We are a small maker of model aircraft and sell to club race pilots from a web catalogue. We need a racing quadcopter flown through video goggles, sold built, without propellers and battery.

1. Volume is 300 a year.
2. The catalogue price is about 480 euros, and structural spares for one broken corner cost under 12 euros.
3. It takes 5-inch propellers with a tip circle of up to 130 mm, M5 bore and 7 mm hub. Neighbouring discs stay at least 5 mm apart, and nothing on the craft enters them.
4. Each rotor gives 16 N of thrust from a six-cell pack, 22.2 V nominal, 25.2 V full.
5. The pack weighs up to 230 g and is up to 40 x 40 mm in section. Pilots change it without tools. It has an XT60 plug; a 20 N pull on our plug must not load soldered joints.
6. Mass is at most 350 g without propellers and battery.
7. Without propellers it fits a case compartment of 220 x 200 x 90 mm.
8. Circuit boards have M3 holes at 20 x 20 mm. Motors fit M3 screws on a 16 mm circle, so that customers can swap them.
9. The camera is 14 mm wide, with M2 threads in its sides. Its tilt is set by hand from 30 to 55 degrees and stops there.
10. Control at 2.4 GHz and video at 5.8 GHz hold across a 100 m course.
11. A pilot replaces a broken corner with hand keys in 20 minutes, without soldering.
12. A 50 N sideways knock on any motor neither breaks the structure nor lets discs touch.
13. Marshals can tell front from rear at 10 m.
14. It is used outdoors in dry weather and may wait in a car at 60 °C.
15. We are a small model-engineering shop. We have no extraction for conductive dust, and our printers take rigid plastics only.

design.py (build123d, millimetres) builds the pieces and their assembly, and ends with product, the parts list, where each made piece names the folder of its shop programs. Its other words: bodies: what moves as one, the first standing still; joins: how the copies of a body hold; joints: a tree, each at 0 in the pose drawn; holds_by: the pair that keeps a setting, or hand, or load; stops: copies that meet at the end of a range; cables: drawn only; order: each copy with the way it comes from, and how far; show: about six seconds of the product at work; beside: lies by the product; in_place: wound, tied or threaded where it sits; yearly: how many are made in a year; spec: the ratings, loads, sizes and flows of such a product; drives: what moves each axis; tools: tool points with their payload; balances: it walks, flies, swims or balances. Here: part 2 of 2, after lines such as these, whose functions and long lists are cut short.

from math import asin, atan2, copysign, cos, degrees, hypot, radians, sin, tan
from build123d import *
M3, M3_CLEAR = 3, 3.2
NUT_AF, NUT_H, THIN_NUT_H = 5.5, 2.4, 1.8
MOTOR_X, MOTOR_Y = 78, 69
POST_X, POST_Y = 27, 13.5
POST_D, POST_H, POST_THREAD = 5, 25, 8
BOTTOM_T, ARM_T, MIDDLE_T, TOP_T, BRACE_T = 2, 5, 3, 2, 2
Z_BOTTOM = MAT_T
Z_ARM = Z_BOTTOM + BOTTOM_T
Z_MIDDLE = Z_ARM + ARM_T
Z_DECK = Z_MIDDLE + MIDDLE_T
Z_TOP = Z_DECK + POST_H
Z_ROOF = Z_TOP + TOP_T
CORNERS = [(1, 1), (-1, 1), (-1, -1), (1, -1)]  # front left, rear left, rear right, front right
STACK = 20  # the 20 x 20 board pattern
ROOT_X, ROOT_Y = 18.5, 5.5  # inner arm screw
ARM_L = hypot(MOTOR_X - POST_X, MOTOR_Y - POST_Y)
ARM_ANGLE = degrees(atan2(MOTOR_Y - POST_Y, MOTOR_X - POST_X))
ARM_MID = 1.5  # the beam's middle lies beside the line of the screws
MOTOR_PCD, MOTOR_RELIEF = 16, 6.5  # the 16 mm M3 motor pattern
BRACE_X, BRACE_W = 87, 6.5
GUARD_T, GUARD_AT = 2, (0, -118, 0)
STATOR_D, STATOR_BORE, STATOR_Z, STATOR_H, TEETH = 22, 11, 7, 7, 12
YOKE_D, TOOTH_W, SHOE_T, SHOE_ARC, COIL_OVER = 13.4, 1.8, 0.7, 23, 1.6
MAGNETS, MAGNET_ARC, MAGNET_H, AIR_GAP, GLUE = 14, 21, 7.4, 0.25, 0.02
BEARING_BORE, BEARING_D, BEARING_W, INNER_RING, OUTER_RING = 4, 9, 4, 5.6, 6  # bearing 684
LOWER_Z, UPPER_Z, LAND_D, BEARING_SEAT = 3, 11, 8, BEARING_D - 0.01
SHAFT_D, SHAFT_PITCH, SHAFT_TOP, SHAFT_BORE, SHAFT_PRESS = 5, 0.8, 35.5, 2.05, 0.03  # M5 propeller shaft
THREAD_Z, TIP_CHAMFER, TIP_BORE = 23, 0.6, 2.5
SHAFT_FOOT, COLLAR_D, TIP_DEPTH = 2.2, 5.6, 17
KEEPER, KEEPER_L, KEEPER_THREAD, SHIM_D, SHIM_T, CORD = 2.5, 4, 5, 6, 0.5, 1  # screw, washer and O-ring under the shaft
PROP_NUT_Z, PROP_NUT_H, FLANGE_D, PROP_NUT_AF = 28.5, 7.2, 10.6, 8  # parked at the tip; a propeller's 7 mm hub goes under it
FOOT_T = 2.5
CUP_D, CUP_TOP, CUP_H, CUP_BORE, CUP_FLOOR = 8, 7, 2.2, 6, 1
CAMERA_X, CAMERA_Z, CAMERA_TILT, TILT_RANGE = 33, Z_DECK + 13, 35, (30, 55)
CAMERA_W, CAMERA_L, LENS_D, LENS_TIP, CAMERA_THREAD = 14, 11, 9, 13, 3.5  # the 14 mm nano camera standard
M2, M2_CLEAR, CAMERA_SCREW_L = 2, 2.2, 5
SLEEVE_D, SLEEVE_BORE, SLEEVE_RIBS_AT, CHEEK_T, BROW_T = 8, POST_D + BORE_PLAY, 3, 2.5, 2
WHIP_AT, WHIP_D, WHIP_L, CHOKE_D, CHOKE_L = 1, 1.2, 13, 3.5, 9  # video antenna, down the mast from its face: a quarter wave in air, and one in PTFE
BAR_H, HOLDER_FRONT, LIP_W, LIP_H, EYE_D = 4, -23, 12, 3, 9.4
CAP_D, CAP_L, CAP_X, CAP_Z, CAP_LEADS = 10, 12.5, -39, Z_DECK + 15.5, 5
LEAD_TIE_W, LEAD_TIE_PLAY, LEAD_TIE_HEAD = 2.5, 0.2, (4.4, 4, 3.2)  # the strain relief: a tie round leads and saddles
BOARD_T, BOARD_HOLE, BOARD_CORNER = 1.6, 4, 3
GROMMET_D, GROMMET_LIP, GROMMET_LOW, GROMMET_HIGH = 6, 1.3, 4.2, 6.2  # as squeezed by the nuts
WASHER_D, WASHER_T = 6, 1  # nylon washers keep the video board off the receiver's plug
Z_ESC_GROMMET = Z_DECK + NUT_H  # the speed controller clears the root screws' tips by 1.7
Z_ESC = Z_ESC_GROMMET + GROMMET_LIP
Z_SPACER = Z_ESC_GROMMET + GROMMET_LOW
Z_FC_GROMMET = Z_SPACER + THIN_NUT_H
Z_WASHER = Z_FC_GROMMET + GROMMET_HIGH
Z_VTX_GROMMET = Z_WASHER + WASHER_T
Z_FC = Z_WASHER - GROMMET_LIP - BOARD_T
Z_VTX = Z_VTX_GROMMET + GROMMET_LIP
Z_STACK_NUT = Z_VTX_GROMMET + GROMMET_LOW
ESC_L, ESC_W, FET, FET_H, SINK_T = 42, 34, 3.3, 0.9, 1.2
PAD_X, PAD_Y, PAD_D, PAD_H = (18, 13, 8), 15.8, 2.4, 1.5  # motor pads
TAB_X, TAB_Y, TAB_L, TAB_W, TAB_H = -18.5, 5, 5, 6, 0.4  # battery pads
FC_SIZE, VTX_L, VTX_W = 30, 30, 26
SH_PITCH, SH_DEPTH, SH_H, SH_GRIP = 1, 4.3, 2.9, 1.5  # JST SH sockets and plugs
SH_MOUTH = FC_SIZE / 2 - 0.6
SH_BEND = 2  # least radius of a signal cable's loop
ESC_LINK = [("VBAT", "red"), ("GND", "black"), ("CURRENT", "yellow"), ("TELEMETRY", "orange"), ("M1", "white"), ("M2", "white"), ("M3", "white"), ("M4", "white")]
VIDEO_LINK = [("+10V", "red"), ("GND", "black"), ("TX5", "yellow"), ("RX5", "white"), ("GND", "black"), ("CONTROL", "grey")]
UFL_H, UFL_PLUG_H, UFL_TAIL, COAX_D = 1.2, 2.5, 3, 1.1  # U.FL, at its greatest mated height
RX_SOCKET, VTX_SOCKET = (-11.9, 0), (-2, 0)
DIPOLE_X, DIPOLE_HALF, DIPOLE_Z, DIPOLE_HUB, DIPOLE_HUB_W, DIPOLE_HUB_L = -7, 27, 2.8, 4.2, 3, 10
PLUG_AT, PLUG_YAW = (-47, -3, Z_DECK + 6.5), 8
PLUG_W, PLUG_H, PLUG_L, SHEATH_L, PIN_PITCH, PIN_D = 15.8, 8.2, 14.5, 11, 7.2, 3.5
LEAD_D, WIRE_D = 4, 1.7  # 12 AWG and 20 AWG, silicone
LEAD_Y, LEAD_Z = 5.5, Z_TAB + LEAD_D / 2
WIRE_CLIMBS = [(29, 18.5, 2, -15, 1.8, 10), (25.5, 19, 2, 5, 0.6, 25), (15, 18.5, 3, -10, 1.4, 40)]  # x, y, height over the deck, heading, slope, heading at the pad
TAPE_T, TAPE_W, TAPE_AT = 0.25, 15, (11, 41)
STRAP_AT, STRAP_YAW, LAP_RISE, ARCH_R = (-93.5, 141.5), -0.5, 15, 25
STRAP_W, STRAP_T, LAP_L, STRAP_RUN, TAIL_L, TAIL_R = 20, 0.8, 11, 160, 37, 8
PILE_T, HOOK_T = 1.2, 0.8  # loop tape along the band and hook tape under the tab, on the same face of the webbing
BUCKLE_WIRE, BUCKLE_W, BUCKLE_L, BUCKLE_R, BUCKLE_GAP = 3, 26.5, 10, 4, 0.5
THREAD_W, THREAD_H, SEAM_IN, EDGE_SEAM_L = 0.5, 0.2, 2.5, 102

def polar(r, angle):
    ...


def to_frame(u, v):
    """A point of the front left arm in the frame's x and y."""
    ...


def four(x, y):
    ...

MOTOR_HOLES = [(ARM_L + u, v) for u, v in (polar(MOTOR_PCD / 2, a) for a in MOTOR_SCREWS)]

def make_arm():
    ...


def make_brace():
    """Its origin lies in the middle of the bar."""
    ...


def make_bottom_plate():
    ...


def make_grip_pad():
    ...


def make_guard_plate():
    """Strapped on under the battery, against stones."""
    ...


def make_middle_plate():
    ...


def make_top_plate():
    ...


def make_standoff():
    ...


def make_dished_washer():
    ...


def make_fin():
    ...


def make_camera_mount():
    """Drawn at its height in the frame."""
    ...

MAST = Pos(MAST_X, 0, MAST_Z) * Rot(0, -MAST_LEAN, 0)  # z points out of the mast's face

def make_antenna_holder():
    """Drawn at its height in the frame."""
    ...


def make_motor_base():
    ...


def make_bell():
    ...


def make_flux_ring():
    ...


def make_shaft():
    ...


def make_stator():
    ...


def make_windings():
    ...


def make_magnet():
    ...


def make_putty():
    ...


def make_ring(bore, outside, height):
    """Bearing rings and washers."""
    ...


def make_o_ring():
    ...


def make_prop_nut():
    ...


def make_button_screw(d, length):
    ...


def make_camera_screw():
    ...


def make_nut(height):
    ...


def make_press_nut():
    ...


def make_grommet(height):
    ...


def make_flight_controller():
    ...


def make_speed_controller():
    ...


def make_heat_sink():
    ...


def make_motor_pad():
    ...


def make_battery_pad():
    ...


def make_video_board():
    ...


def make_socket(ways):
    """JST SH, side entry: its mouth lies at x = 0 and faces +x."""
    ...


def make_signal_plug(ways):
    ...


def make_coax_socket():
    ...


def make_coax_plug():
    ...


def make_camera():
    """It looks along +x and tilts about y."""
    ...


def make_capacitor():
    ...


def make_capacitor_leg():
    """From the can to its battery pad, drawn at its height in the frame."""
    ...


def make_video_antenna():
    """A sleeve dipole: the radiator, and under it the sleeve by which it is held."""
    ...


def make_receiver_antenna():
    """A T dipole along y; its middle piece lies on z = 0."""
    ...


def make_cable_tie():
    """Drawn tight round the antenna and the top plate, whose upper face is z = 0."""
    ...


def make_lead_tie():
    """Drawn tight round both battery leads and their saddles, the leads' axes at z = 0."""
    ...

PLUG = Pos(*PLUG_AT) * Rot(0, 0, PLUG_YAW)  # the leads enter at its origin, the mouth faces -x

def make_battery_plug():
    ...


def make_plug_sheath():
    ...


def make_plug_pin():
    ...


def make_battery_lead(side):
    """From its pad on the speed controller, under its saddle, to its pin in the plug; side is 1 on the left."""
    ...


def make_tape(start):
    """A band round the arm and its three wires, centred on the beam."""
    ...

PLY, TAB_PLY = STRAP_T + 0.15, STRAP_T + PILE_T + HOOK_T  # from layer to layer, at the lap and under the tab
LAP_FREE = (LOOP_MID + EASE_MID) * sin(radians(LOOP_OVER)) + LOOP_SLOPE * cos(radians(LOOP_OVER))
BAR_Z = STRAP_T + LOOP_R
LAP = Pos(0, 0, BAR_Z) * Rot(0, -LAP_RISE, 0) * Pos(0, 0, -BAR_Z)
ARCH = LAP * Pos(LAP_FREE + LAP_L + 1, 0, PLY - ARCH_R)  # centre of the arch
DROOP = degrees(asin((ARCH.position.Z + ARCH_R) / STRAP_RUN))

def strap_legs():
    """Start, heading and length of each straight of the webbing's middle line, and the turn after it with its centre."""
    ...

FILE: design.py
def ply(legs, lift, thick):
    """A band along the legs, its middle lifted off the webbing's toward the face that closes."""
    with BuildPart(mode=Mode.PRIVATE) as band:
        for at, heading, length, turn, centre in legs:
            way, start = Vector(polar(1, heading)), at + Vector(polar(lift, heading + 90))
            with BuildSketch(Plane.XZ), Locations(start):
                Rectangle(length, thick, rotation=heading, align=(Align.MIN, Align.CENTER))
            extrude(amount=STRAP_W / 2, both=True)
            if turn:
                end = start + way * length
                edge = Plane((end.X, 0, end.Y), x_dir=(0, 1, 0), z_dir=(way.X, 0, way.Y)) * Face.make_rect(STRAP_W, thick)
                revolve(edge, Axis((centre.X, 0, centre.Y), (0, -turn, 0)), abs(turn))
    return band.part


def make_strap():
    """The buckle's bar lies over the origin."""
    legs = strap_legs()
    webbing, tip = ply(legs, 0, STRAP_T), legs[-1][0] + Vector(polar(TAIL_L, legs[-1][1]))
    with BuildPart() as strap:
        add(webbing)
        fillet([e for e in strap.edges() if e.length < 2 * STRAP_T and hypot(e.center().X - tip.X, e.center().Z - tip.Y) < 0.01], TAIL_R)
    return strap.part


def make_loop_tape():
    """From the lap to the fold."""
    lap, (at, heading, length, _, centre) = strap_legs()[2:4]
    return ply([lap, (at, heading, length, 0, centre)], (STRAP_T + PILE_T) / 2, PILE_T)


def make_hook_tape():
    """From the fold to the rounded tip, which stays free for the fingers."""
    slope, (at, heading, length, _, centre) = strap_legs()[4:]
    return ply([slope, (at, heading, length - TAIL_R, 0, centre)], (STRAP_T + HOOK_T) / 2, HOOK_T)


def make_buckle():
    """A wire frame; the bar with the gap lies along y through the origin."""
    half = BUCKLE_W / 2
    with BuildPart() as buckle:
        with BuildLine() as path:
            FilletPolyline((0, BUCKLE_GAP / 2), (0, half), (-BUCKLE_L, half), (-BUCKLE_L, -half), (0, -half), (0, -BUCKLE_GAP / 2), radius=BUCKLE_R)
        with BuildSketch(Plane((0, BUCKLE_GAP / 2, 0), z_dir=(0, 1, 0))):
            Circle(BUCKLE_WIRE / 2)
        sweep(path=path.wire())
    return buckle.part


def make_box_seam():
    with BuildPart() as seam:
        with BuildSketch():
            Rectangle(LAP_L - 1, STRAP_W - 2 * SEAM_IN)
            offset(amount=-THREAD_W, mode=Mode.SUBTRACT)
        extrude(amount=THREAD_H)
    return seam.part


def make_edge_seam():
    with BuildPart() as seam:
        Box(EDGE_SEAM_L, THREAD_W, THREAD_H, align=(Align.MIN, Align.CENTER, Align.MIN))
    return seam.part


# ---------------------------------------------------------------- places

def heading(sx, sy):
    return degrees(atan2(sy * (MOTOR_Y - POST_Y), sx * (MOTOR_X - POST_X)))


def on_arm(corner, u, v, z):
    x, y = to_frame(u, v)
    return corner[0] * x, corner[1] * y, z


def under(points, z):
    return [Pos(x, y, z) * Rot(180, 0, 0) for x, y, *_ in points]


def over(points, z):
    return [Pos(x, y, z) for x, y, *_ in points]


ARMS = [Pos(sx * POST_X, sy * POST_Y, Z_ARM) * Rot(0, 0, heading(sx, sy)) * (Pos() if sx == sy else Pos(0, 0, ARM_T) * Rot(180, 0, 0)) for sx, sy in CORNERS]
TAPES = [Pos(*on_arm(c, 0, ARM_MID, Z_ARM)) * Rot(0, 0, heading(*c)) for c in CORNERS]
MOTORS = [Pos(sx * MOTOR_X, sy * MOTOR_Y, Z_MIDDLE) * Rot(0, 0, heading(sx, sy)) for sx, sy in CORNERS]
POSTS, ROOTS, STUDS = four(POST_X, POST_Y), four(ROOT_X, ROOT_Y), four(STACK / 2, STACK / 2)
CAMERA = Pos(CAMERA_X, 0, CAMERA_Z) * Rot(0, -CAMERA_TILT, 0)
CAMERA_SIDES = [CAMERA * Rot(-side * 90, 0, 0) * Pos(0, 0, CAMERA_W / 2 + CHEEK_T) for side in (1, -1)]
ESC_TOP, FC_TOP, VTX_TOP = Z_ESC + BOARD_T, Z_FC + BOARD_T, Z_VTX + BOARD_T
ESC_SOCKETS = [Pos(ESC_L / 2 - 1, 0, ESC_TOP), Pos(SH_MOUTH, 0, Z_FC) * Rot(180, 0, 0)]
VTX_SOCKETS = [Pos(-VTX_L / 2, 0, VTX_TOP) * Rot(0, 0, 180), Pos(-SH_MOUTH, 0, Z_FC) * Rot(0, 180, 0)]
COAX_SOCKETS = [Pos(*VTX_SOCKET, VTX_TOP), Pos(*RX_SOCKET, FC_TOP)]
STRAP = Pos(*STRAP_AT, 0) * Rot(0, 0, STRAP_YAW)
BUCKLE = STRAP * Pos(0, 0, BAR_Z) * Rot(0, -degrees(asin((BAR_Z - BUCKLE_WIRE / 2) / BUCKLE_L)), 0)


def contact(socket, ways, n):
    """Where the wire of contact n leaves the plug in a JST SH socket."""
    return (socket * Pos(SH_GRIP, (n - (ways + 1) / 2) * SH_PITCH, SH_H / 2)).position


if __name__ == "__main__":
    arm, brace, standoff, cup = make_arm(), make_brace(), make_standoff(), make_dished_washer()
    base, bell, flux_ring, shaft = make_motor_base(), make_bell(), make_flux_ring(), make_shaft()
    stator, windings, magnet, o_ring, prop_nut = make_stator(), make_windings(), make_magnet(), make_o_ring(), make_prop_nut()
    inner_ring, outer_ring = make_ring(BEARING_BORE, INNER_RING, BEARING_W), make_ring(OUTER_RING, BEARING_D, BEARING_W)
    shim, keeper = make_ring(KEEPER + 0.2, SHIM_D, SHIM_T), make_button_screw(KEEPER, KEEPER_L)
    m3 = {length: make_button_screw(M3, length) for length in (8, 10, 12, 16, 25)}
    press_nut, nut, camera_screw = make_press_nut(), make_nut(NUT_H), make_camera_screw()
    thin_nut, washer = make_nut(THIN_NUT_H), make_ring(M3_CLEAR, WASHER_D, WASHER_T)
    low_grommet, high_grommet = make_grommet(GROMMET_LOW), make_grommet(GROMMET_HIGH)
    motor_pad, battery_pad, pin = make_motor_pad(), make_battery_pad(), make_plug_pin()
    socket_8, socket_6, plug_8, plug_6 = make_socket(8), make_socket(6), make_signal_plug(8), make_signal_plug(6)
    coax_socket, coax_plug = make_coax_socket(), make_coax_plug()
    putty, capacitor_leg, edge_seam = make_putty(), make_capacitor_leg(), make_edge_seam()
    inner_tape, outer_tape = make_tape(TAPE_AT[0]), make_tape(TAPE_AT[1])
    assembly = Compound(children=[
        Pos(0, 0, Z_MIDDLE) * make_middle_plate(),  # Middle plate-1
        Pos(0, 0, Z_BOTTOM) * make_bottom_plate(),  # Bottom plate-1
        Pos() * make_grip_pad(),  # Grip pad-1
        Pos(0, 0, Z_TOP) * make_top_plate(),  # Top plate-1
        *[place * arm for place in ARMS],  # Arm
        *[Rot(0, 0, turn) * Pos(BRACE_X, 0, Z_ARM - BRACE_T) * brace for turn in (0, 180)],  # Brace
        *[place * standoff for place in over(POSTS, Z_DECK)],  # Standoff
        *[place * press_nut for place in over(ROOTS, Z_DECK)],  # Press nut
        *[place * m3[12] for place in under(ROOTS, Z_BOTTOM)],  # Root screw
        *[place * m3[16] for place in under(POSTS, Z_BOTTOM)],  # Standoff screw
        *[place * m3[10] for place in under([on_arm(c, *h, 0) for c in CORNERS for h in MOTOR_HOLES[:2]], Z_ARM - BRACE_T)],  # Brace screw
        *[place * m3[8] for place in under([on_arm(c, *MOTOR_HOLES[2], 0) for c in CORNERS], Z_ARM)],  # Motor screw
        *[place * m3[8] for place in over(POSTS[1:3], Z_ROOF)],  # Top screw
        *[place * m3[10] for place in over(POSTS[::3], Z_ROOF + FOOT_T + CUP_FLOOR)],  # Fin screw
        *[place * cup for place in over(POSTS[::3], Z_ROOF + FOOT_T)],  # Dished washer
        Pos(0, 0, Z_ROOF) * make_fin(),  # Fin-1
        Pos() * make_camera_mount(),  # Camera mount-1
        Pos() * make_antenna_holder(),  # Antenna holder-1
        *[m * base for m in MOTORS],  # Motor base
        *[m * stator for m in MOTORS],  # Stator
        *[m * windings for m in MOTORS],  # Windings
        *[m * Pos(0, 0, z) * outer_ring for m in MOTORS for z in (LOWER_Z, UPPER_Z)],  # Bearing outer ring
        *[m * Pos(0, 0, z) * inner_ring for m in MOTORS for z in (LOWER_Z, UPPER_Z)],  # Bearing inner ring
        *[m * bell for m in MOTORS],  # Bell
        *[m * flux_ring for m in MOTORS],  # Flux ring
        *[m * Rot(0, 0, 360 * k / MAGNETS) * magnet for m in MOTORS for k in range(MAGNETS)],  # Magnet
        *[m * Rot(0, 0, 180 / MAGNETS) * putty for m in MOTORS],  # Balancing compound
        *[m * shaft for m in MOTORS],  # Shaft
        *[m * Pos(0, 0, (SHAFT_FOOT + LOWER_Z) / 2) * o_ring for m in MOTORS],  # O-ring
        *[m * Pos(0, 0, SHAFT_FOOT - SHIM_T) * shim for m in MOTORS],  # Shaft washer
        *[m * Pos(0, 0, SHAFT_FOOT - SHIM_T) * Rot(180, 0, 0) * keeper for m in MOTORS],  # Shaft screw
        *[m * Pos(0, 0, PROP_NUT_Z) * prop_nut for m in MOTORS],  # Propeller nut
        *[place * m3[25] for place in under(STUDS, Z_MIDDLE)],  # Stack screw
        *[place * nut for place in over(STUDS, Z_DECK)],  # Steel nut
        *[place * thin_nut for place in over(STUDS, Z_SPACER) + over(STUDS, Z_STACK_NUT)],  # Nylon nut
        *[place * washer for place in over(STUDS, Z_WASHER)],  # Nylon washer
        *[place * low_grommet for place in over(STUDS, Z_ESC_GROMMET) + over(STUDS, Z_VTX_GROMMET)],  # Low grommet
        *[place * high_grommet for place in over(STUDS, Z_FC_GROMMET)],  # High grommet
        Pos(0, 0, Z_ESC) * make_speed_controller(),  # Speed controller-1
        Pos(0, 0, ESC_TOP + FET_H) * make_heat_sink(),  # Heat sink-1
        *[Pos(sx * x, sy * PAD_Y, ESC_TOP) * motor_pad for sx, sy in CORNERS for x in PAD_X],  # Motor pad
        *[Pos(TAB_X, side * TAB_Y, ESC_TOP) * battery_pad for side in (-1, 1)],  # Battery pad
        Pos(0, 0, Z_FC) * make_flight_controller(),  # Flight controller-1
        Pos(0, 0, Z_VTX) * make_video_board(),  # Video board-1
        *[place * socket_8 for place in ESC_SOCKETS],  # Signal socket
        *[place * plug_8 for place in ESC_SOCKETS],  # Signal plug
        *[place * socket_6 for place in VTX_SOCKETS],  # Video socket
        *[place * plug_6 for place in VTX_SOCKETS],  # Video plug
        *[place * coax_socket for place in COAX_SOCKETS],  # Coax socket
        *[place * coax_plug for place in COAX_SOCKETS],  # Coax plug
        CAMERA * make_camera(),  # Camera-1
        *[place * camera_screw for place in CAMERA_SIDES],  # Camera screw
        MAST * Pos(0, 0, -WHIP_AT) * make_video_antenna(),  # Video antenna-1
        Pos(DIPOLE_X, 0, Z_ROOF) * make_receiver_antenna(),  # Receiver antenna-1
        Pos(0, 0, Z_ROOF) * make_cable_tie(),  # Cable tie-1
        Pos(CAP_X, 0, CAP_Z) * Rot(0, 90, 0) * make_capacitor(),  # Capacitor-1
        *[Pos(0, side * CAP_LEADS / 2, 0) * capacitor_leg for side in (-1, 1)],  # Capacitor leg
        Pos(HOLDER_FRONT - LEAD_TIE_PLAY - LEAD_TIE_W / 2, 0, LEAD_Z) * make_lead_tie(),  # Lead tie-1
        PLUG * make_battery_plug(),  # Battery plug-1
        PLUG * make_plug_sheath(),  # Plug sheath-1
        *[PLUG * Pos(0, side * PIN_PITCH / 2, 0) * pin for side in (-1, 1)],  # Plug pin
        Pos() * make_battery_lead(-1),  # Red lead-1
        Pos() * make_battery_lead(1),  # Black lead-1
        *[place * inner_tape for place in TAPES],  # Inner tape
        *[place * outer_tape for place in TAPES],  # Outer tape
        STRAP * LAP * make_strap(),  # Strap-1
        STRAP * LAP * make_loop_tape(),  # Loop tape-1
        STRAP * LAP * make_hook_tape(),  # Hook tape-1
        BUCKLE * make_buckle(),  # Buckle-1
        STRAP * LAP * Pos(LAP_FREE + LAP_L / 2, 0, PLY + STRAP_T + PILE_T) * make_box_seam(),  # Box seam-1
        *[STRAP * ARCH * Rot(0, LAP_RISE + DROOP, 0) * Pos(0, side * (STRAP_W / 2 - SEAM_IN), ARCH_R + STRAP_T + PILE_T) * edge_seam for side in (-1, 1)],  # Edge seam
        Pos(*GUARD_AT) * make_guard_plate(),  # Guard plate-1
    ])


# ---------------------------------------------------------------- product

def copies(name, first, last=None):
    """Name-1 to Name-first, or Name-first to Name-last."""
    return [f"{name}-{n}" for n in (range(first, last + 1) if last else range(1, first + 1))]


def made(folder, material, finish, **more):
    return {"folder": folder, "material": material, "finish": finish, **more}


def bought(name, material, finish, grams, **more):
    return {"bought": name, "material": material, "finish": finish, "grams": grams, **more}


def thread(male, d, pitch, start, end):
    return {"male": male, "d": d, "pitch": pitch, "from": list(start), "to": list(end)}


def step(put, way, travel):
    return {"put": put if isinstance(put, list) else [put], "from": list(way), "travel": travel}


def wire(d, finish, *points):
    """A cable through (place, direction) or (place, direction, body)."""
    return {"d": d, "finish": finish, "through": [[p[2] if len(p) > 2 else "frame", [round(v, 2) for v in p[0]], [round(v, 3) for v in p[1]]] for p in points]}


UP, DOWN, FORE, AFT, LEFT, RIGHT = (0, 0, 1), (0, 0, -1), (1, 0, 0), (-1, 0, 0), (0, 1, 0), (0, -1, 0)
CARBON = "phenolic laminate"
PRINT = "PETG"
CARBON_LOOK, BRONZE, GOLD, WHITE = "#26292e plastic", "#3d3120 anodised", "#b8862b anodised", "white plastic"
ESC = "four-channel brushless speed controller 55 A, 65 A peak, 4 to 6 cells 25.2 V, 20 x 20, with current sensor and heat sink"
STATOR = "wound brushless motor stator 2207, 12 teeth, 1960 KV, 25.2 V 40 A, leads 20 AWG"
CAPACITOR = "polymer electrolytic capacitor 470 uF 35 V, 10 x 12.5, with sleeved legs"
SHAFT_STEEL = "alloy steel 42CrMo4"  # quenched and tempered to 34 HRC: it yields at 900 MPa, the journal at 5.3 N m
XT60 = "XT60H battery plug, male, 60 A, with sheath"
ROTORS = ["front left rotor", "rear left rotor", "rear right rotor", "front right rotor"]
KV, RATED_AMPS, PEAK_AMPS, TOP_RPM, THRUST = 1960, 25, 40, 30000, 16
TORQUE_PER_AMP = 9.55 / KV


def rotor_copies(n):
    return [f"{name}-{n}" for name in ("Shaft", "Bell", "Flux ring", "O-ring", "Shaft washer", "Shaft screw", "Propeller nut", "Balancing compound")] + \
        copies("Bearing inner ring", 2 * n - 1, 2 * n) + copies("Magnet", MAGNETS * (n - 1) + 1, MAGNETS * n)


def motor_joins(n):
    return [[f"Stator-{n}", f"Motor base-{n}", "glue"], [f"Shaft-{n}", f"Bell-{n}", "press"],
            [f"Bell-{n}", f"Flux ring-{n}", "press"],  # with retaining compound
            *[[ring, f"Motor base-{n}", "press"] for ring in copies("Bearing outer ring", 2 * n - 1, 2 * n)],
            *[[magnet, f"Flux ring-{n}", "glue"] for magnet in copies("Magnet", MAGNETS * (n - 1) + 1, MAGNETS * n)],
            [f"Balancing compound-{n}", f"Magnet-{MAGNETS * (n - 1) + 1}", "glue"]]


LOCKED = [*[(f"{screw}-{n}", f"{nut}-{n}") for n in range(1, 5) for screw, nut in
            (("Shaft screw", "Shaft"), ("Motor screw", "Motor base"), ("Root screw", "Press nut"), ("Standoff screw", "Standoff"), ("Stack screw", "Steel nut"))],
          *[(f"Brace screw-{n}", f"Motor base-{(n + 1) // 2}") for n in range(1, 9)], *[(screw, "Camera-1") for screw in copies("Camera screw", 2)],
          *zip(["Fin screw-1", "Top screw-1", "Top screw-2", "Fin screw-2"], copies("Standoff", 4))]


def motor_steps(n):
    """North poles go into every other pocket, then south poles. Once the glue has set, the rotor is spun on a balancer, and compound is laid
    on its light side until it meets ISO 21940 G6.3: 0.04 g mm at 30,000 rpm."""
    magnets = copies("Magnet", MAGNETS * (n - 1) + 1, MAGNETS * n)
    return [{"group": f"rotor {n}", "steps": [{"put": [f"Bell-{n}"]}, step(f"Shaft-{n}", DOWN, 25), step(f"Flux ring-{n}", DOWN, 15),
                                              step(magnets[::2], DOWN, 15), step(magnets[1::2], DOWN, 15), step(f"Balancing compound-{n}", DOWN, 5)]},
            {"group": f"motor {n}", "steps": [{"put": [f"Motor base-{n}"]},
                                              step([f"Bearing outer ring-{2 * n - 1}", f"Bearing inner ring-{2 * n - 1}"], DOWN, 10),
                                              step([f"Bearing outer ring-{2 * n}", f"Bearing inner ring-{2 * n}"], UP, 10),
                                              step([f"Stator-{n}", f"Windings-{n}"], UP, 15), step(f"@rotor {n}", UP, 20),
                                              step(f"O-ring-{n}", DOWN, 8), step(f"Shaft washer-{n}", DOWN, 8), step(f"Shaft screw-{n}", DOWN, 10)]}]


def motor_wire(corner, k):
    """From the windings along the arm, outside the standoff, to pad k."""
    sx, sy = corner
    v, z = ARM_MID + (k - 1) * WIRE_D, Z_MIDDLE + WIRE_D / 2
    turned = lambda angle, rise=0: (-sx * cos(radians(angle)), -sy * sin(radians(angle)), rise)
    end, z_pad = ARM_L - 8.5, ESC_TOP + WIRE_D / 2 + 0.1
    x, y, height, angle, rise, arrival = WIRE_CLIMBS[k]
    return wire(WIRE_D, "black silicone", (on_arm(corner, end, v, Z_MIDDLE + STATOR_Z - COIL_OVER), turned(ARM_ANGLE, -3)),
                *[(on_arm(corner, u, v, z), turned(ARM_ANGLE)) for u in (end - 6.5, TAPE_AT[1], TAPE_AT[0])],
                ((sx * x, sy * y, Z_DECK + height), turned(angle, rise)), ((sx * (PAD_X[k] + 0.8), sy * (PAD_Y + 0.8), z_pad), turned(arrival)))


def harness(sockets, link, reach):
    """A flat loop of wires, out to x = reach, from contact n of the bought board's socket to contact ways + 1 - n of the flight controller's."""
    ways, out, wires = len(link), copysign(1, reach), []
    for n, (_, colour) in enumerate(link, 1):
        a, b = contact(sockets[0], ways, n), contact(sockets[1], ways, ways + 1 - n)
        r, up = max(abs(b.Z - a.Z) / 2, SH_BEND), copysign(1, b.Z - a.Z)
        wires.append(wire(0.6, f"{colour} plastic", (a, (out, 0, 0)), ((reach, a.Y, a.Z + up * r), (0, 0, up)),
                          *([((reach - out * r, b.Y, a.Z + up * 2 * r), (-out, 0, 0))] if abs(reach - b.X) > r + 1 else []), (b, (-out, 0, 0))))
    return wires


def on(place, x, y, z):
    return tuple((place * Pos(x, y, z)).position)


Z_RX_COAX, Z_VTX_COAX, Z_OVER_SOCKET = FC_TOP + UFL_PLUG_H - 0.7, VTX_TOP + UFL_PLUG_H - 0.7, VTX_TOP + SH_H + 0.9

product = {
    "name": "FPV racing quadcopter, 5 inch, braced",
    "yearly": 300,
    "pieces": {
        "Arm": made("arm", CARBON, CARBON_LOOK),
        "Brace": made("brace", CARBON, "#3a3f47 plastic"),
        "Bottom plate": made("bottom_plate", CARBON, CARBON_LOOK),
        "Middle plate": made("middle_plate", CARBON, CARBON_LOOK),
        "Top plate": made("top_plate", CARBON, "#30343b plastic"),
        "Grip pad": made("grip_pad", "rubber", "black rubber"),  # self-adhesive sheet
        "Guard plate": made("guard_plate", "PC", "#9fb0ba plastic"),
        "Standoff": made("standoff", "aluminium 7075-T6", GOLD,
                         threads=[thread(False, M3, 0.5, (0, 0, 0), (0, 0, POST_THREAD)), thread(False, M3, 0.5, (0, 0, POST_H), (0, 0, POST_H - POST_THREAD))]),
        "Dished washer": made("dished_washer", "aluminium 6061-T6", GOLD),
        "Fin": made("fin", PRINT, WHITE),
        "Camera mount": made("camera_mount", PRINT, WHITE),
        "Antenna holder": made("antenna_holder", PRINT, WHITE),
        "Motor base": made("motor_base", "aluminium 7075-T6", "black anodised"),
        "Bell": made("bell", "aluminium 7075-T6", BRONZE),
        "Flux ring": made("flux_ring", "structural steel S355", "blackened steel"),
        "Shaft": made("shaft", SHAFT_STEEL, "blackened steel",
                      threads=[thread(True, SHAFT_D, SHAFT_PITCH, (0, 0, SHAFT_TOP), (0, 0, THREAD_Z)),
                               thread(False, KEEPER, 0.45, (0, 0, SHAFT_FOOT), (0, 0, SHAFT_FOOT + KEEPER_THREAD))]),
        "Flight controller": made("flight_controller", "FR4", WHITE),
        "Strap": made("strap", "fabric", "black fabric"),
        "Buckle": made("buckle", "stainless steel 304", "stainless steel"),
        "Stator": bought(STATOR, "electrical steel", "dark grey steel", 6.5),
        "Windings": bought(STATOR, "copper", "copper", 6),
        "Magnet": bought("arc magnet N52H, 4.4 x 7.4 x 1.4, nickel plated", "neodymium", "nickel", 0.35),
        "Balancing compound": bought("two-part epoxy balancing compound", "epoxy", "blue plastic", 0.01),
        "Bearing outer ring": {"bought": "BEARING 684"},
        "Bearing inner ring": {"bought": "BEARING 684"},
        "O-ring": {"bought": "ORING 4x1"},
        "Shaft washer": {"bought": "ISO7089 M2.5", "finish": "brass"},
        "Shaft screw": {"bought": "ISO7380 M2.5x4"},
        "Propeller nut": bought("flanged nylon-insert lock nut M5, aluminium", "aluminium", "black anodised", 0.7,
                                threads=[thread(False, SHAFT_D, SHAFT_PITCH, (0, 0, 0), (0, 0, PROP_NUT_H))]),
        "Press nut": {"bought": "CLINCH M3"},
        **{name: {"bought": f"ISO7380 M3x{length}", "finish": "blackened steel"} for name, length in
           (("Root screw", 12), ("Standoff screw", 16), ("Brace screw", 10), ("Motor screw", 8), ("Top screw", 8), ("Fin screw", 10), ("Stack screw", 25))},
        "Camera screw": {"bought": "ISO4762 M2x5", "finish": "blackened steel"},
        "Steel nut": {"bought": "ISO4032 M3"},
        "Nylon nut": bought("nylon thin hexagon nut M3, DIN 439", "PA6", "black plastic", 0.04, threads=[thread(False, M3, 0.5, (0, 0, 0), (0, 0, THIN_NUT_H))]),  # finger-tight on the grommets
        "Nylon washer": bought("nylon spacer washer M3, 3.2 x 6 x 1", "PA6", "black plastic", 0.02),
        "Low grommet": bought("soft-mount grommet M3, 4.5 high, for a 4 mm hole", "silicone", "black rubber", 0.08, flexible=True),
        "High grommet": bought("soft-mount grommet M3, 6.6 high, for a 4 mm hole", "silicone", "black rubber", 0.13, flexible=True),
        "Speed controller": bought(ESC, "FR4", "black plastic", 8),
        "Heat sink": bought(ESC, "aluminium", "black anodised", 1.6),
        "Motor pad": bought(ESC, "copper", "tin", 0.05),
        "Battery pad": bought(ESC, "copper", "tin", 0.1),
        "Video board": bought("digital video transmitter board 5.8 GHz 200 mW, 10 V 4 W, 20 x 20", "FR4", "#1b2230 plastic", 5),
        "Signal socket": bought("JST SH socket, 8 ways, side entry", "PA6", "#e8e2cf plastic", 0.15),
        "Signal plug": bought("JST SH plug, 8 ways, keyed", "PA6", WHITE, 0.1),
        "Video socket": bought("JST SH socket, 6 ways, side entry", "PA6", "#e8e2cf plastic", 0.12),
        "Video plug": bought("JST SH plug, 6 ways, keyed", "PA6", WHITE, 0.08),
        "Coax socket": bought("U.FL coaxial socket", "brass", "gold", 0.02),
        "Coax plug": bought("U.FL coaxial plug", "brass", "gold", 0.05),
        "Camera": bought("digital FPV camera, 14 mm nano, 3.3 V 0.5 W, brass M2 inserts", "PC", "black plastic", 4,
                         threads=[thread(False, M2, 0.4, (0, s * CAMERA_W / 2, 0), (0, s * (CAMERA_W / 2 - CAMERA_THREAD), 0)) for s in (1, -1)]),
        "Video antenna": bought("sleeve dipole antenna 5.8 GHz with coaxial lead", "PTFE", "#c9ccd2 plastic", 0.6),
        "Receiver antenna": bought("T dipole antenna 2.4 GHz with coaxial lead", "PVC", "black plastic", 1),
        "Cable tie": bought("cable tie 3.6 x 140, nylon, 180 N", "PA6", "#69727f plastic", 0.4, flexible=True),
        "Lead tie": bought("cable tie 2.5 x 100, nylon, 80 N", "PA6", "black plastic", 0.2, flexible=True),
        "Capacitor": bought(CAPACITOR, "aluminium", "aluminium", 1.7),
        "Capacitor leg": bought(CAPACITOR, "copper", "tin", 0.05),
        "Battery plug": bought(XT60, "PA6", "#4a5058 plastic", 1.5),
        "Plug sheath": bought(XT60, "PA6", "#77808e plastic", 1),
        "Plug pin": bought(XT60, "brass", "gold", 1.2),
        "Red lead": bought("silicone wire 12 AWG, red", "copper", "#d23a2a plastic", 1.7),
        "Black lead": bought("silicone wire 12 AWG, black", "copper", "black plastic", 1.7),
        "Inner tape": bought("PVC insulating tape, 15 wide", "PVC", "black plastic", 0.15, flexible=True),
        "Outer tape": bought("PVC insulating tape, 15 wide", "PVC", "black plastic", 0.13, flexible=True),
        "Loop tape": bought("sew-on loop tape of a hook-and-loop fastener, 20 wide", "fabric", "black fabric", 1.1),
        "Hook tape": bought("sew-on hook tape of a hook-and-loop fastener, 20 wide, 8 N a cm2 in shear", "fabric", "#1c1f24 fabric", 0.4),
        "Box seam": bought("polyester sewing thread", "fabric", "light grey fabric", 0.02),
        "Edge seam": bought("polyester sewing thread", "fabric", "light grey fabric", 0.03),
    },
    "bodies": {"frame": ["Middle plate-1"], **{name: rotor_copies(n) for n, name in enumerate(ROTORS, 1)}, "camera": ["Camera-1", *copies("Camera screw", 2)]},
    "joins": [
        *[join for n in range(1, 5) for join in motor_joins(n)],
        *[[*pair, "glue"] for pair in LOCKED], *[[nut, "Middle plate-1", "press"] for nut in copies("Press nut", 4)],
        *[[f"{tape}-{n}", f"Arm-{n}", "glue"] for tape in ("Inner tape", "Outer tape") for n in range(1, 5)], ["Grip pad-1", "Bottom plate-1", "glue"],
        ["Signal socket-1", "Speed controller-1", "solder"], ["Signal socket-2", "Flight controller-1", "solder"],
        ["Video socket-1", "Video board-1", "solder"], ["Video socket-2", "Flight controller-1", "solder"],
        ["Coax socket-1", "Video board-1", "solder"], ["Coax socket-2", "Flight controller-1", "solder"],
        *[[f"{kind} plug-{n}", f"{kind} socket-{n}", "press"] for kind in ("Signal", "Video", "Coax") for n in (1, 2)],  # held by their detents
        *[[lead, f"{end}-{n}", "solder"] for n, lead in ((1, "Red lead-1"), (2, "Black lead-1")) for end in ("Battery pad", "Plug pin")],
        *[[pad, "Speed controller-1", "solder"] for pad in copies("Battery pad", 2) + copies("Motor pad", 12)],
        *[[part, "Battery plug-1", "press"] for part in ("Plug sheath-1", *copies("Plug pin", 2))],  # the sheath clips on, the pins are moulded in
        ["Heat sink-1", "Speed controller-1", "glue"], ["Capacitor-1", "Antenna holder-1", "snap"],
        *[[f"Capacitor leg-{n}", f"Battery pad-{n}", "solder"] for n in (1, 2)],  # plus on the right, with the red lead
        *[[mount, f"Standoff-{n}", "press"] for mount, posts in (("Camera mount-1", (1, 4)), ("Antenna holder-1", (2, 3))) for n in posts],
        ["Video antenna-1", "Antenna holder-1", "press"],
        ["Cable tie-1", "Top plate-1", "tie"], ["Cable tie-1", "Receiver antenna-1", "tie"],
        *[["Lead tie-1", held, "tie"] for held in ("Antenna holder-1", "Red lead-1", "Black lead-1")],
        ["Strap-1", "Buckle-1", "linked"], ["Loop tape-1", "Strap-1", "sew"], ["Hook tape-1", "Strap-1", "sew"],
        *[[seam, "Loop tape-1", "sew"] for seam in ("Box seam-1", *copies("Edge seam", 2))],
    ],
    "joints": [
        *[{"name": name, "type": "hinge", "on": "frame", "moves": name, "at": [sx * MOTOR_X, sy * MOTOR_Y, Z_MIDDLE + STATOR_Z], "axis": list(UP)}
          for name, (sx, sy) in zip(ROTORS, CORNERS)],
        {"name": "camera tilt", "type": "hinge", "on": "frame", "moves": "camera", "at": [CAMERA_X, 0, CAMERA_Z], "axis": list(RIGHT),
         "range": [a - CAMERA_TILT for a in TILT_RANGE], "holds_by": ["Camera screw-1", "Camera mount-1"]},
    ],
    "stops": [{"joint": "camera tilt", "at": a - CAMERA_TILT, "between": ["Camera-1", "Camera mount-1"]} for a in TILT_RANGE],
    "drives": [{"joint": name, "by": [f"Stator-{n}", f"Flux ring-{n}"], "rated": round(RATED_AMPS * TORQUE_PER_AMP, 2),
                "peak": round(PEAK_AMPS * TORQUE_PER_AMP, 2), "speed": 6 * TOP_RPM} for n, name in enumerate(ROTORS, 1)],
    "tools": [{"on": "Grip pad-1", "at": [0, 0, 0], "payload_kg": 0.23}],  # the battery, strapped through the tunnel between the arms
    "balances": True,  # it flies, once propellers and battery are fitted
    # Battery rail: six-cell pack, 22.2 V (25.2 V full), 30 A over a race and 160 A for a second -> XT60 -> 12 AWG leads -> speed controller,
    # with the capacitor across its pads. A racer has no fuse or main switch; the flight controller watches the pack's voltage and current,
    # and cuts the current back to 60 A before the plug grows too hot.
    # Motors: each 40 A peak, from its own 55 A channel by three 20 AWG wires. Braking is electrical, position comes from back-EMF: no brake or encoder.
    # Flight controller: battery rail, 0.3 A of the 1 A that its plug bears, by the 8-way cable, with ground, current, telemetry and four motor signals.
    # A 26 V suppressor diode stands across the rail ahead of its two converters.
    # 5 V rail (3 A converter) -> 3.3 V rail, 0.25 A of 0.6 A -> processor, gyros, barometer, log memory and receiver on the board.
    # 10 V rail (2.35 A converter, switched), 0.4 A -> 6-way cable -> video board -> camera cable (3.3 V, 0.15 A) -> camera.
    # Antennas: a coaxial lead each. Stop: the radio's arming switch or a lost link cuts all four channels; pulling the XT60 isolates.
    "cables": [
        *[motor_wire(corner, k) for corner in CORNERS for k in range(3)],
        *harness(ESC_SOCKETS, ESC_LINK, 23.6),
        *harness(VTX_SOCKETS, VIDEO_LINK, -21),
        wire(COAX_D, "black plastic", ((DIPOLE_X - DIPOLE_HUB_W / 2, -4.5, Z_ROOF + 1), AFT), ((-15, -4.2, Z_ROOF + 1), (-1, 0.25, 0.1)),  # down the notch, and a loop of slack
             ((-18.8, -2.6, Z_ROOF + 1.8), (-1, 0.35, 0)), ((-22.1, -1.7, Z_ROOF - 1.6), DOWN), ((-22, -5.2, Z_TOP - 3.2), RIGHT), ((-21.2, -9, Z_TOP - 3.3), RIGHT),
             ((-20, -12.4, Z_RX_COAX + 2.9), DOWN), ((-18.8, -9, Z_RX_COAX - 0.5), LEFT), ((-18.4, -3.5, Z_RX_COAX), LEFT), ((RX_SOCKET[0] - UFL_TAIL, RX_SOCKET[1], Z_RX_COAX), FORE)),
        wire(COAX_D, "#b5774f plastic", (on(MAST, 0, 0, -WHIP_AT - WHIP_L - CHOKE_L), (1, 0, -1)), ((-19, 0, Z_OVER_SOCKET), FORE), ((SH_DEPTH - VTX_L / 2, 0, Z_OVER_SOCKET), FORE),
             ((VTX_SOCKET[0] - UFL_TAIL, 0, Z_VTX_COAX), FORE)),
        wire(0.8, "black plastic", ((VTX_L / 2, 0, VTX_TOP + 0.7), FORE), ((18, 3.5, VTX_TOP + 0.2), LEFT), ((18.5, 6.5, VTX_TOP + 3), UP),  # a loop of slack for the tilt
             ((19, 3.3, VTX_TOP + 5.8), RIGHT), ((19.5, 0, VTX_TOP + 2.5), DOWN), ((20, 0, CAMERA_Z + 3), (0.3, 0, -1)),
             (on(CAMERA, -CAMERA_L / 2, 0, 4), (cos(radians(CAMERA_TILT)), 0, sin(radians(CAMERA_TILT))), "camera")),
    ],
    "order": [
        *[s for n in range(1, 5) for s in motor_steps(n)],
        {"group": "speed controller", "steps": [{"put": ["Speed controller-1", "Heat sink-1", *copies("Motor pad", 12), *copies("Battery pad", 2)]},
                                                step("Signal socket-1", UP, 5), step(copies("Low grommet", 4), UP, 8)]},
        {"group": "battery lead", "steps": [{"put": ["Battery plug-1", "Plug sheath-1", *copies("Plug pin", 2)]},
                                            step(["Red lead-1", "Black lead-1"], (*polar(1, PLUG_YAW), 0), 10)]},
        {"group": "flight controller", "steps": [{"put": ["Flight controller-1"]}, step(["Signal socket-2", "Video socket-2"], DOWN, 5),
                                                 step("Coax socket-2", UP, 5), step(copies("High grommet", 4), DOWN, 8), step("Video plug-2", AFT, 8)]},
        {"group": "video board", "steps": [{"put": ["Video board-1"]}, step(["Video socket-1", "Coax socket-1"], UP, 5), step(copies("Low grommet", 5, 8), UP, 8)]},
        {"group": "camera", "steps": [{"put": ["Camera mount-1"]}, step("Camera-1", (cos(radians(CAMERA_TILT)), 0, sin(radians(CAMERA_TILT))), 25),
                                      step("Camera screw-1", LEFT, 15), step("Camera screw-2", RIGHT, 15)]},
        {"group": "holder", "steps": [{"put": ["Antenna holder-1"]}, step("Video antenna-1", (1, 0, -1), 35)]},
        {"put": ["Middle plate-1"]},
        step(copies("Press nut", 4), UP, 10), step(copies("Stack screw", 4), DOWN, 30), step(copies("Steel nut", 4), UP, 30),
        *[step(arm, DOWN, 15) for arm in copies("Arm", 4)], step("Bottom plate-1", DOWN, 10),
        step(copies("Root screw", 4), DOWN, 15), step(copies("Standoff screw", 4), DOWN, 20), step(copies("Standoff", 4), UP, 15), step("Grip pad-1", DOWN, 10),
        *[step(f"@motor {n}", UP, 15) for n in range(1, 5)],

        step(copies("Motor screw", 4), DOWN, 12), step(copies("Brace", 2), DOWN, 10), step(copies("Brace screw", 8), DOWN, 15),
        step("@speed controller", UP, 30), {"put": copies("Inner tape", 4) + copies("Outer tape", 4), "in_place": "wound"},
        step("@battery lead", UP, 30), step(["Capacitor-1", *copies("Capacitor leg", 2)], UP, 30),  # both are soldered while the pads lie open
        step("Signal plug-1", FORE, 8), step(copies("Nylon nut", 4), UP, 25), step("@flight controller", UP, 25), step("Signal plug-2", FORE, 8),
        step("Coax plug-2", UP, 15),  # the receiver's antenna hangs beside the frame on its lead, until the top plate is on
        step(copies("Nylon washer", 4), UP, 12), step("@video board", UP, 15), step("Video plug-1", AFT, 8), step(copies("Nylon nut", 5, 8), UP, 10),
        step("@camera", UP, 30), step("@holder", UP, 25), {"put": ["Lead tie-1"], "in_place": "tied"}, step("Coax plug-1", UP, 10),
        {"put": ["Top plate-1"], "path": [[4, 0, 0], [0, 0, 25]]},  # its open notch slides round both antenna leads
        step(copies("Top screw", 2), UP, 15), step("Receiver antenna-1", UP, 10), {"put": ["Cable tie-1"], "in_place": "tied"},
        step("Fin-1", UP, 10), step(copies("Dished washer", 2), UP, 45), step(copies("Fin screw", 2), UP, 45),
        step(copies("Propeller nut", 4), UP, 12),
        {"put": ["Buckle-1"], "from": list(UP), "travel": 10}, {"put": ["Strap-1"], "in_place": "threaded"},
        step("Loop tape-1", LEFT, 25), step("Hook tape-1", LEFT, 25), {"put": ["Box seam-1", *copies("Edge seam", 2)], "in_place": "threaded"},
        step("Guard plate-1", UP, 10),
    ],
    "beside": ["Strap-1", "Loop tape-1", "Hook tape-1", "Buckle-1", "Box seam-1", *copies("Edge seam", 2), "Guard plate-1"],
    "show": [
        {"move": {"camera tilt": TILT_RANGE[1] - CAMERA_TILT}, "seconds": 1},
        {"move": {name: 360 * sx * sy for name, (sx, sy) in zip(ROTORS, CORNERS)}, "seconds": 1.5},
        {"move": {name: 2520 * sx * sy for name, (sx, sy) in zip(ROTORS, CORNERS)}, "seconds": 3, "steady": True},
        {"move": {"camera tilt": 0}, "seconds": 0.8},
    ],
    "spec": {
        "grams": 265,
        "volts": 22.2,
        "mates": [["Middle plate-1", f"holes {STACK}"], ["Motor base-1", f"PCD {MOTOR_PCD}"], ["Shaft-1", "M5"]],
        "loads": [{"on": f"Motor base-{n}", "newtons": THRUST, "way": list(UP)} for n in range(1, 5)],
    },
}
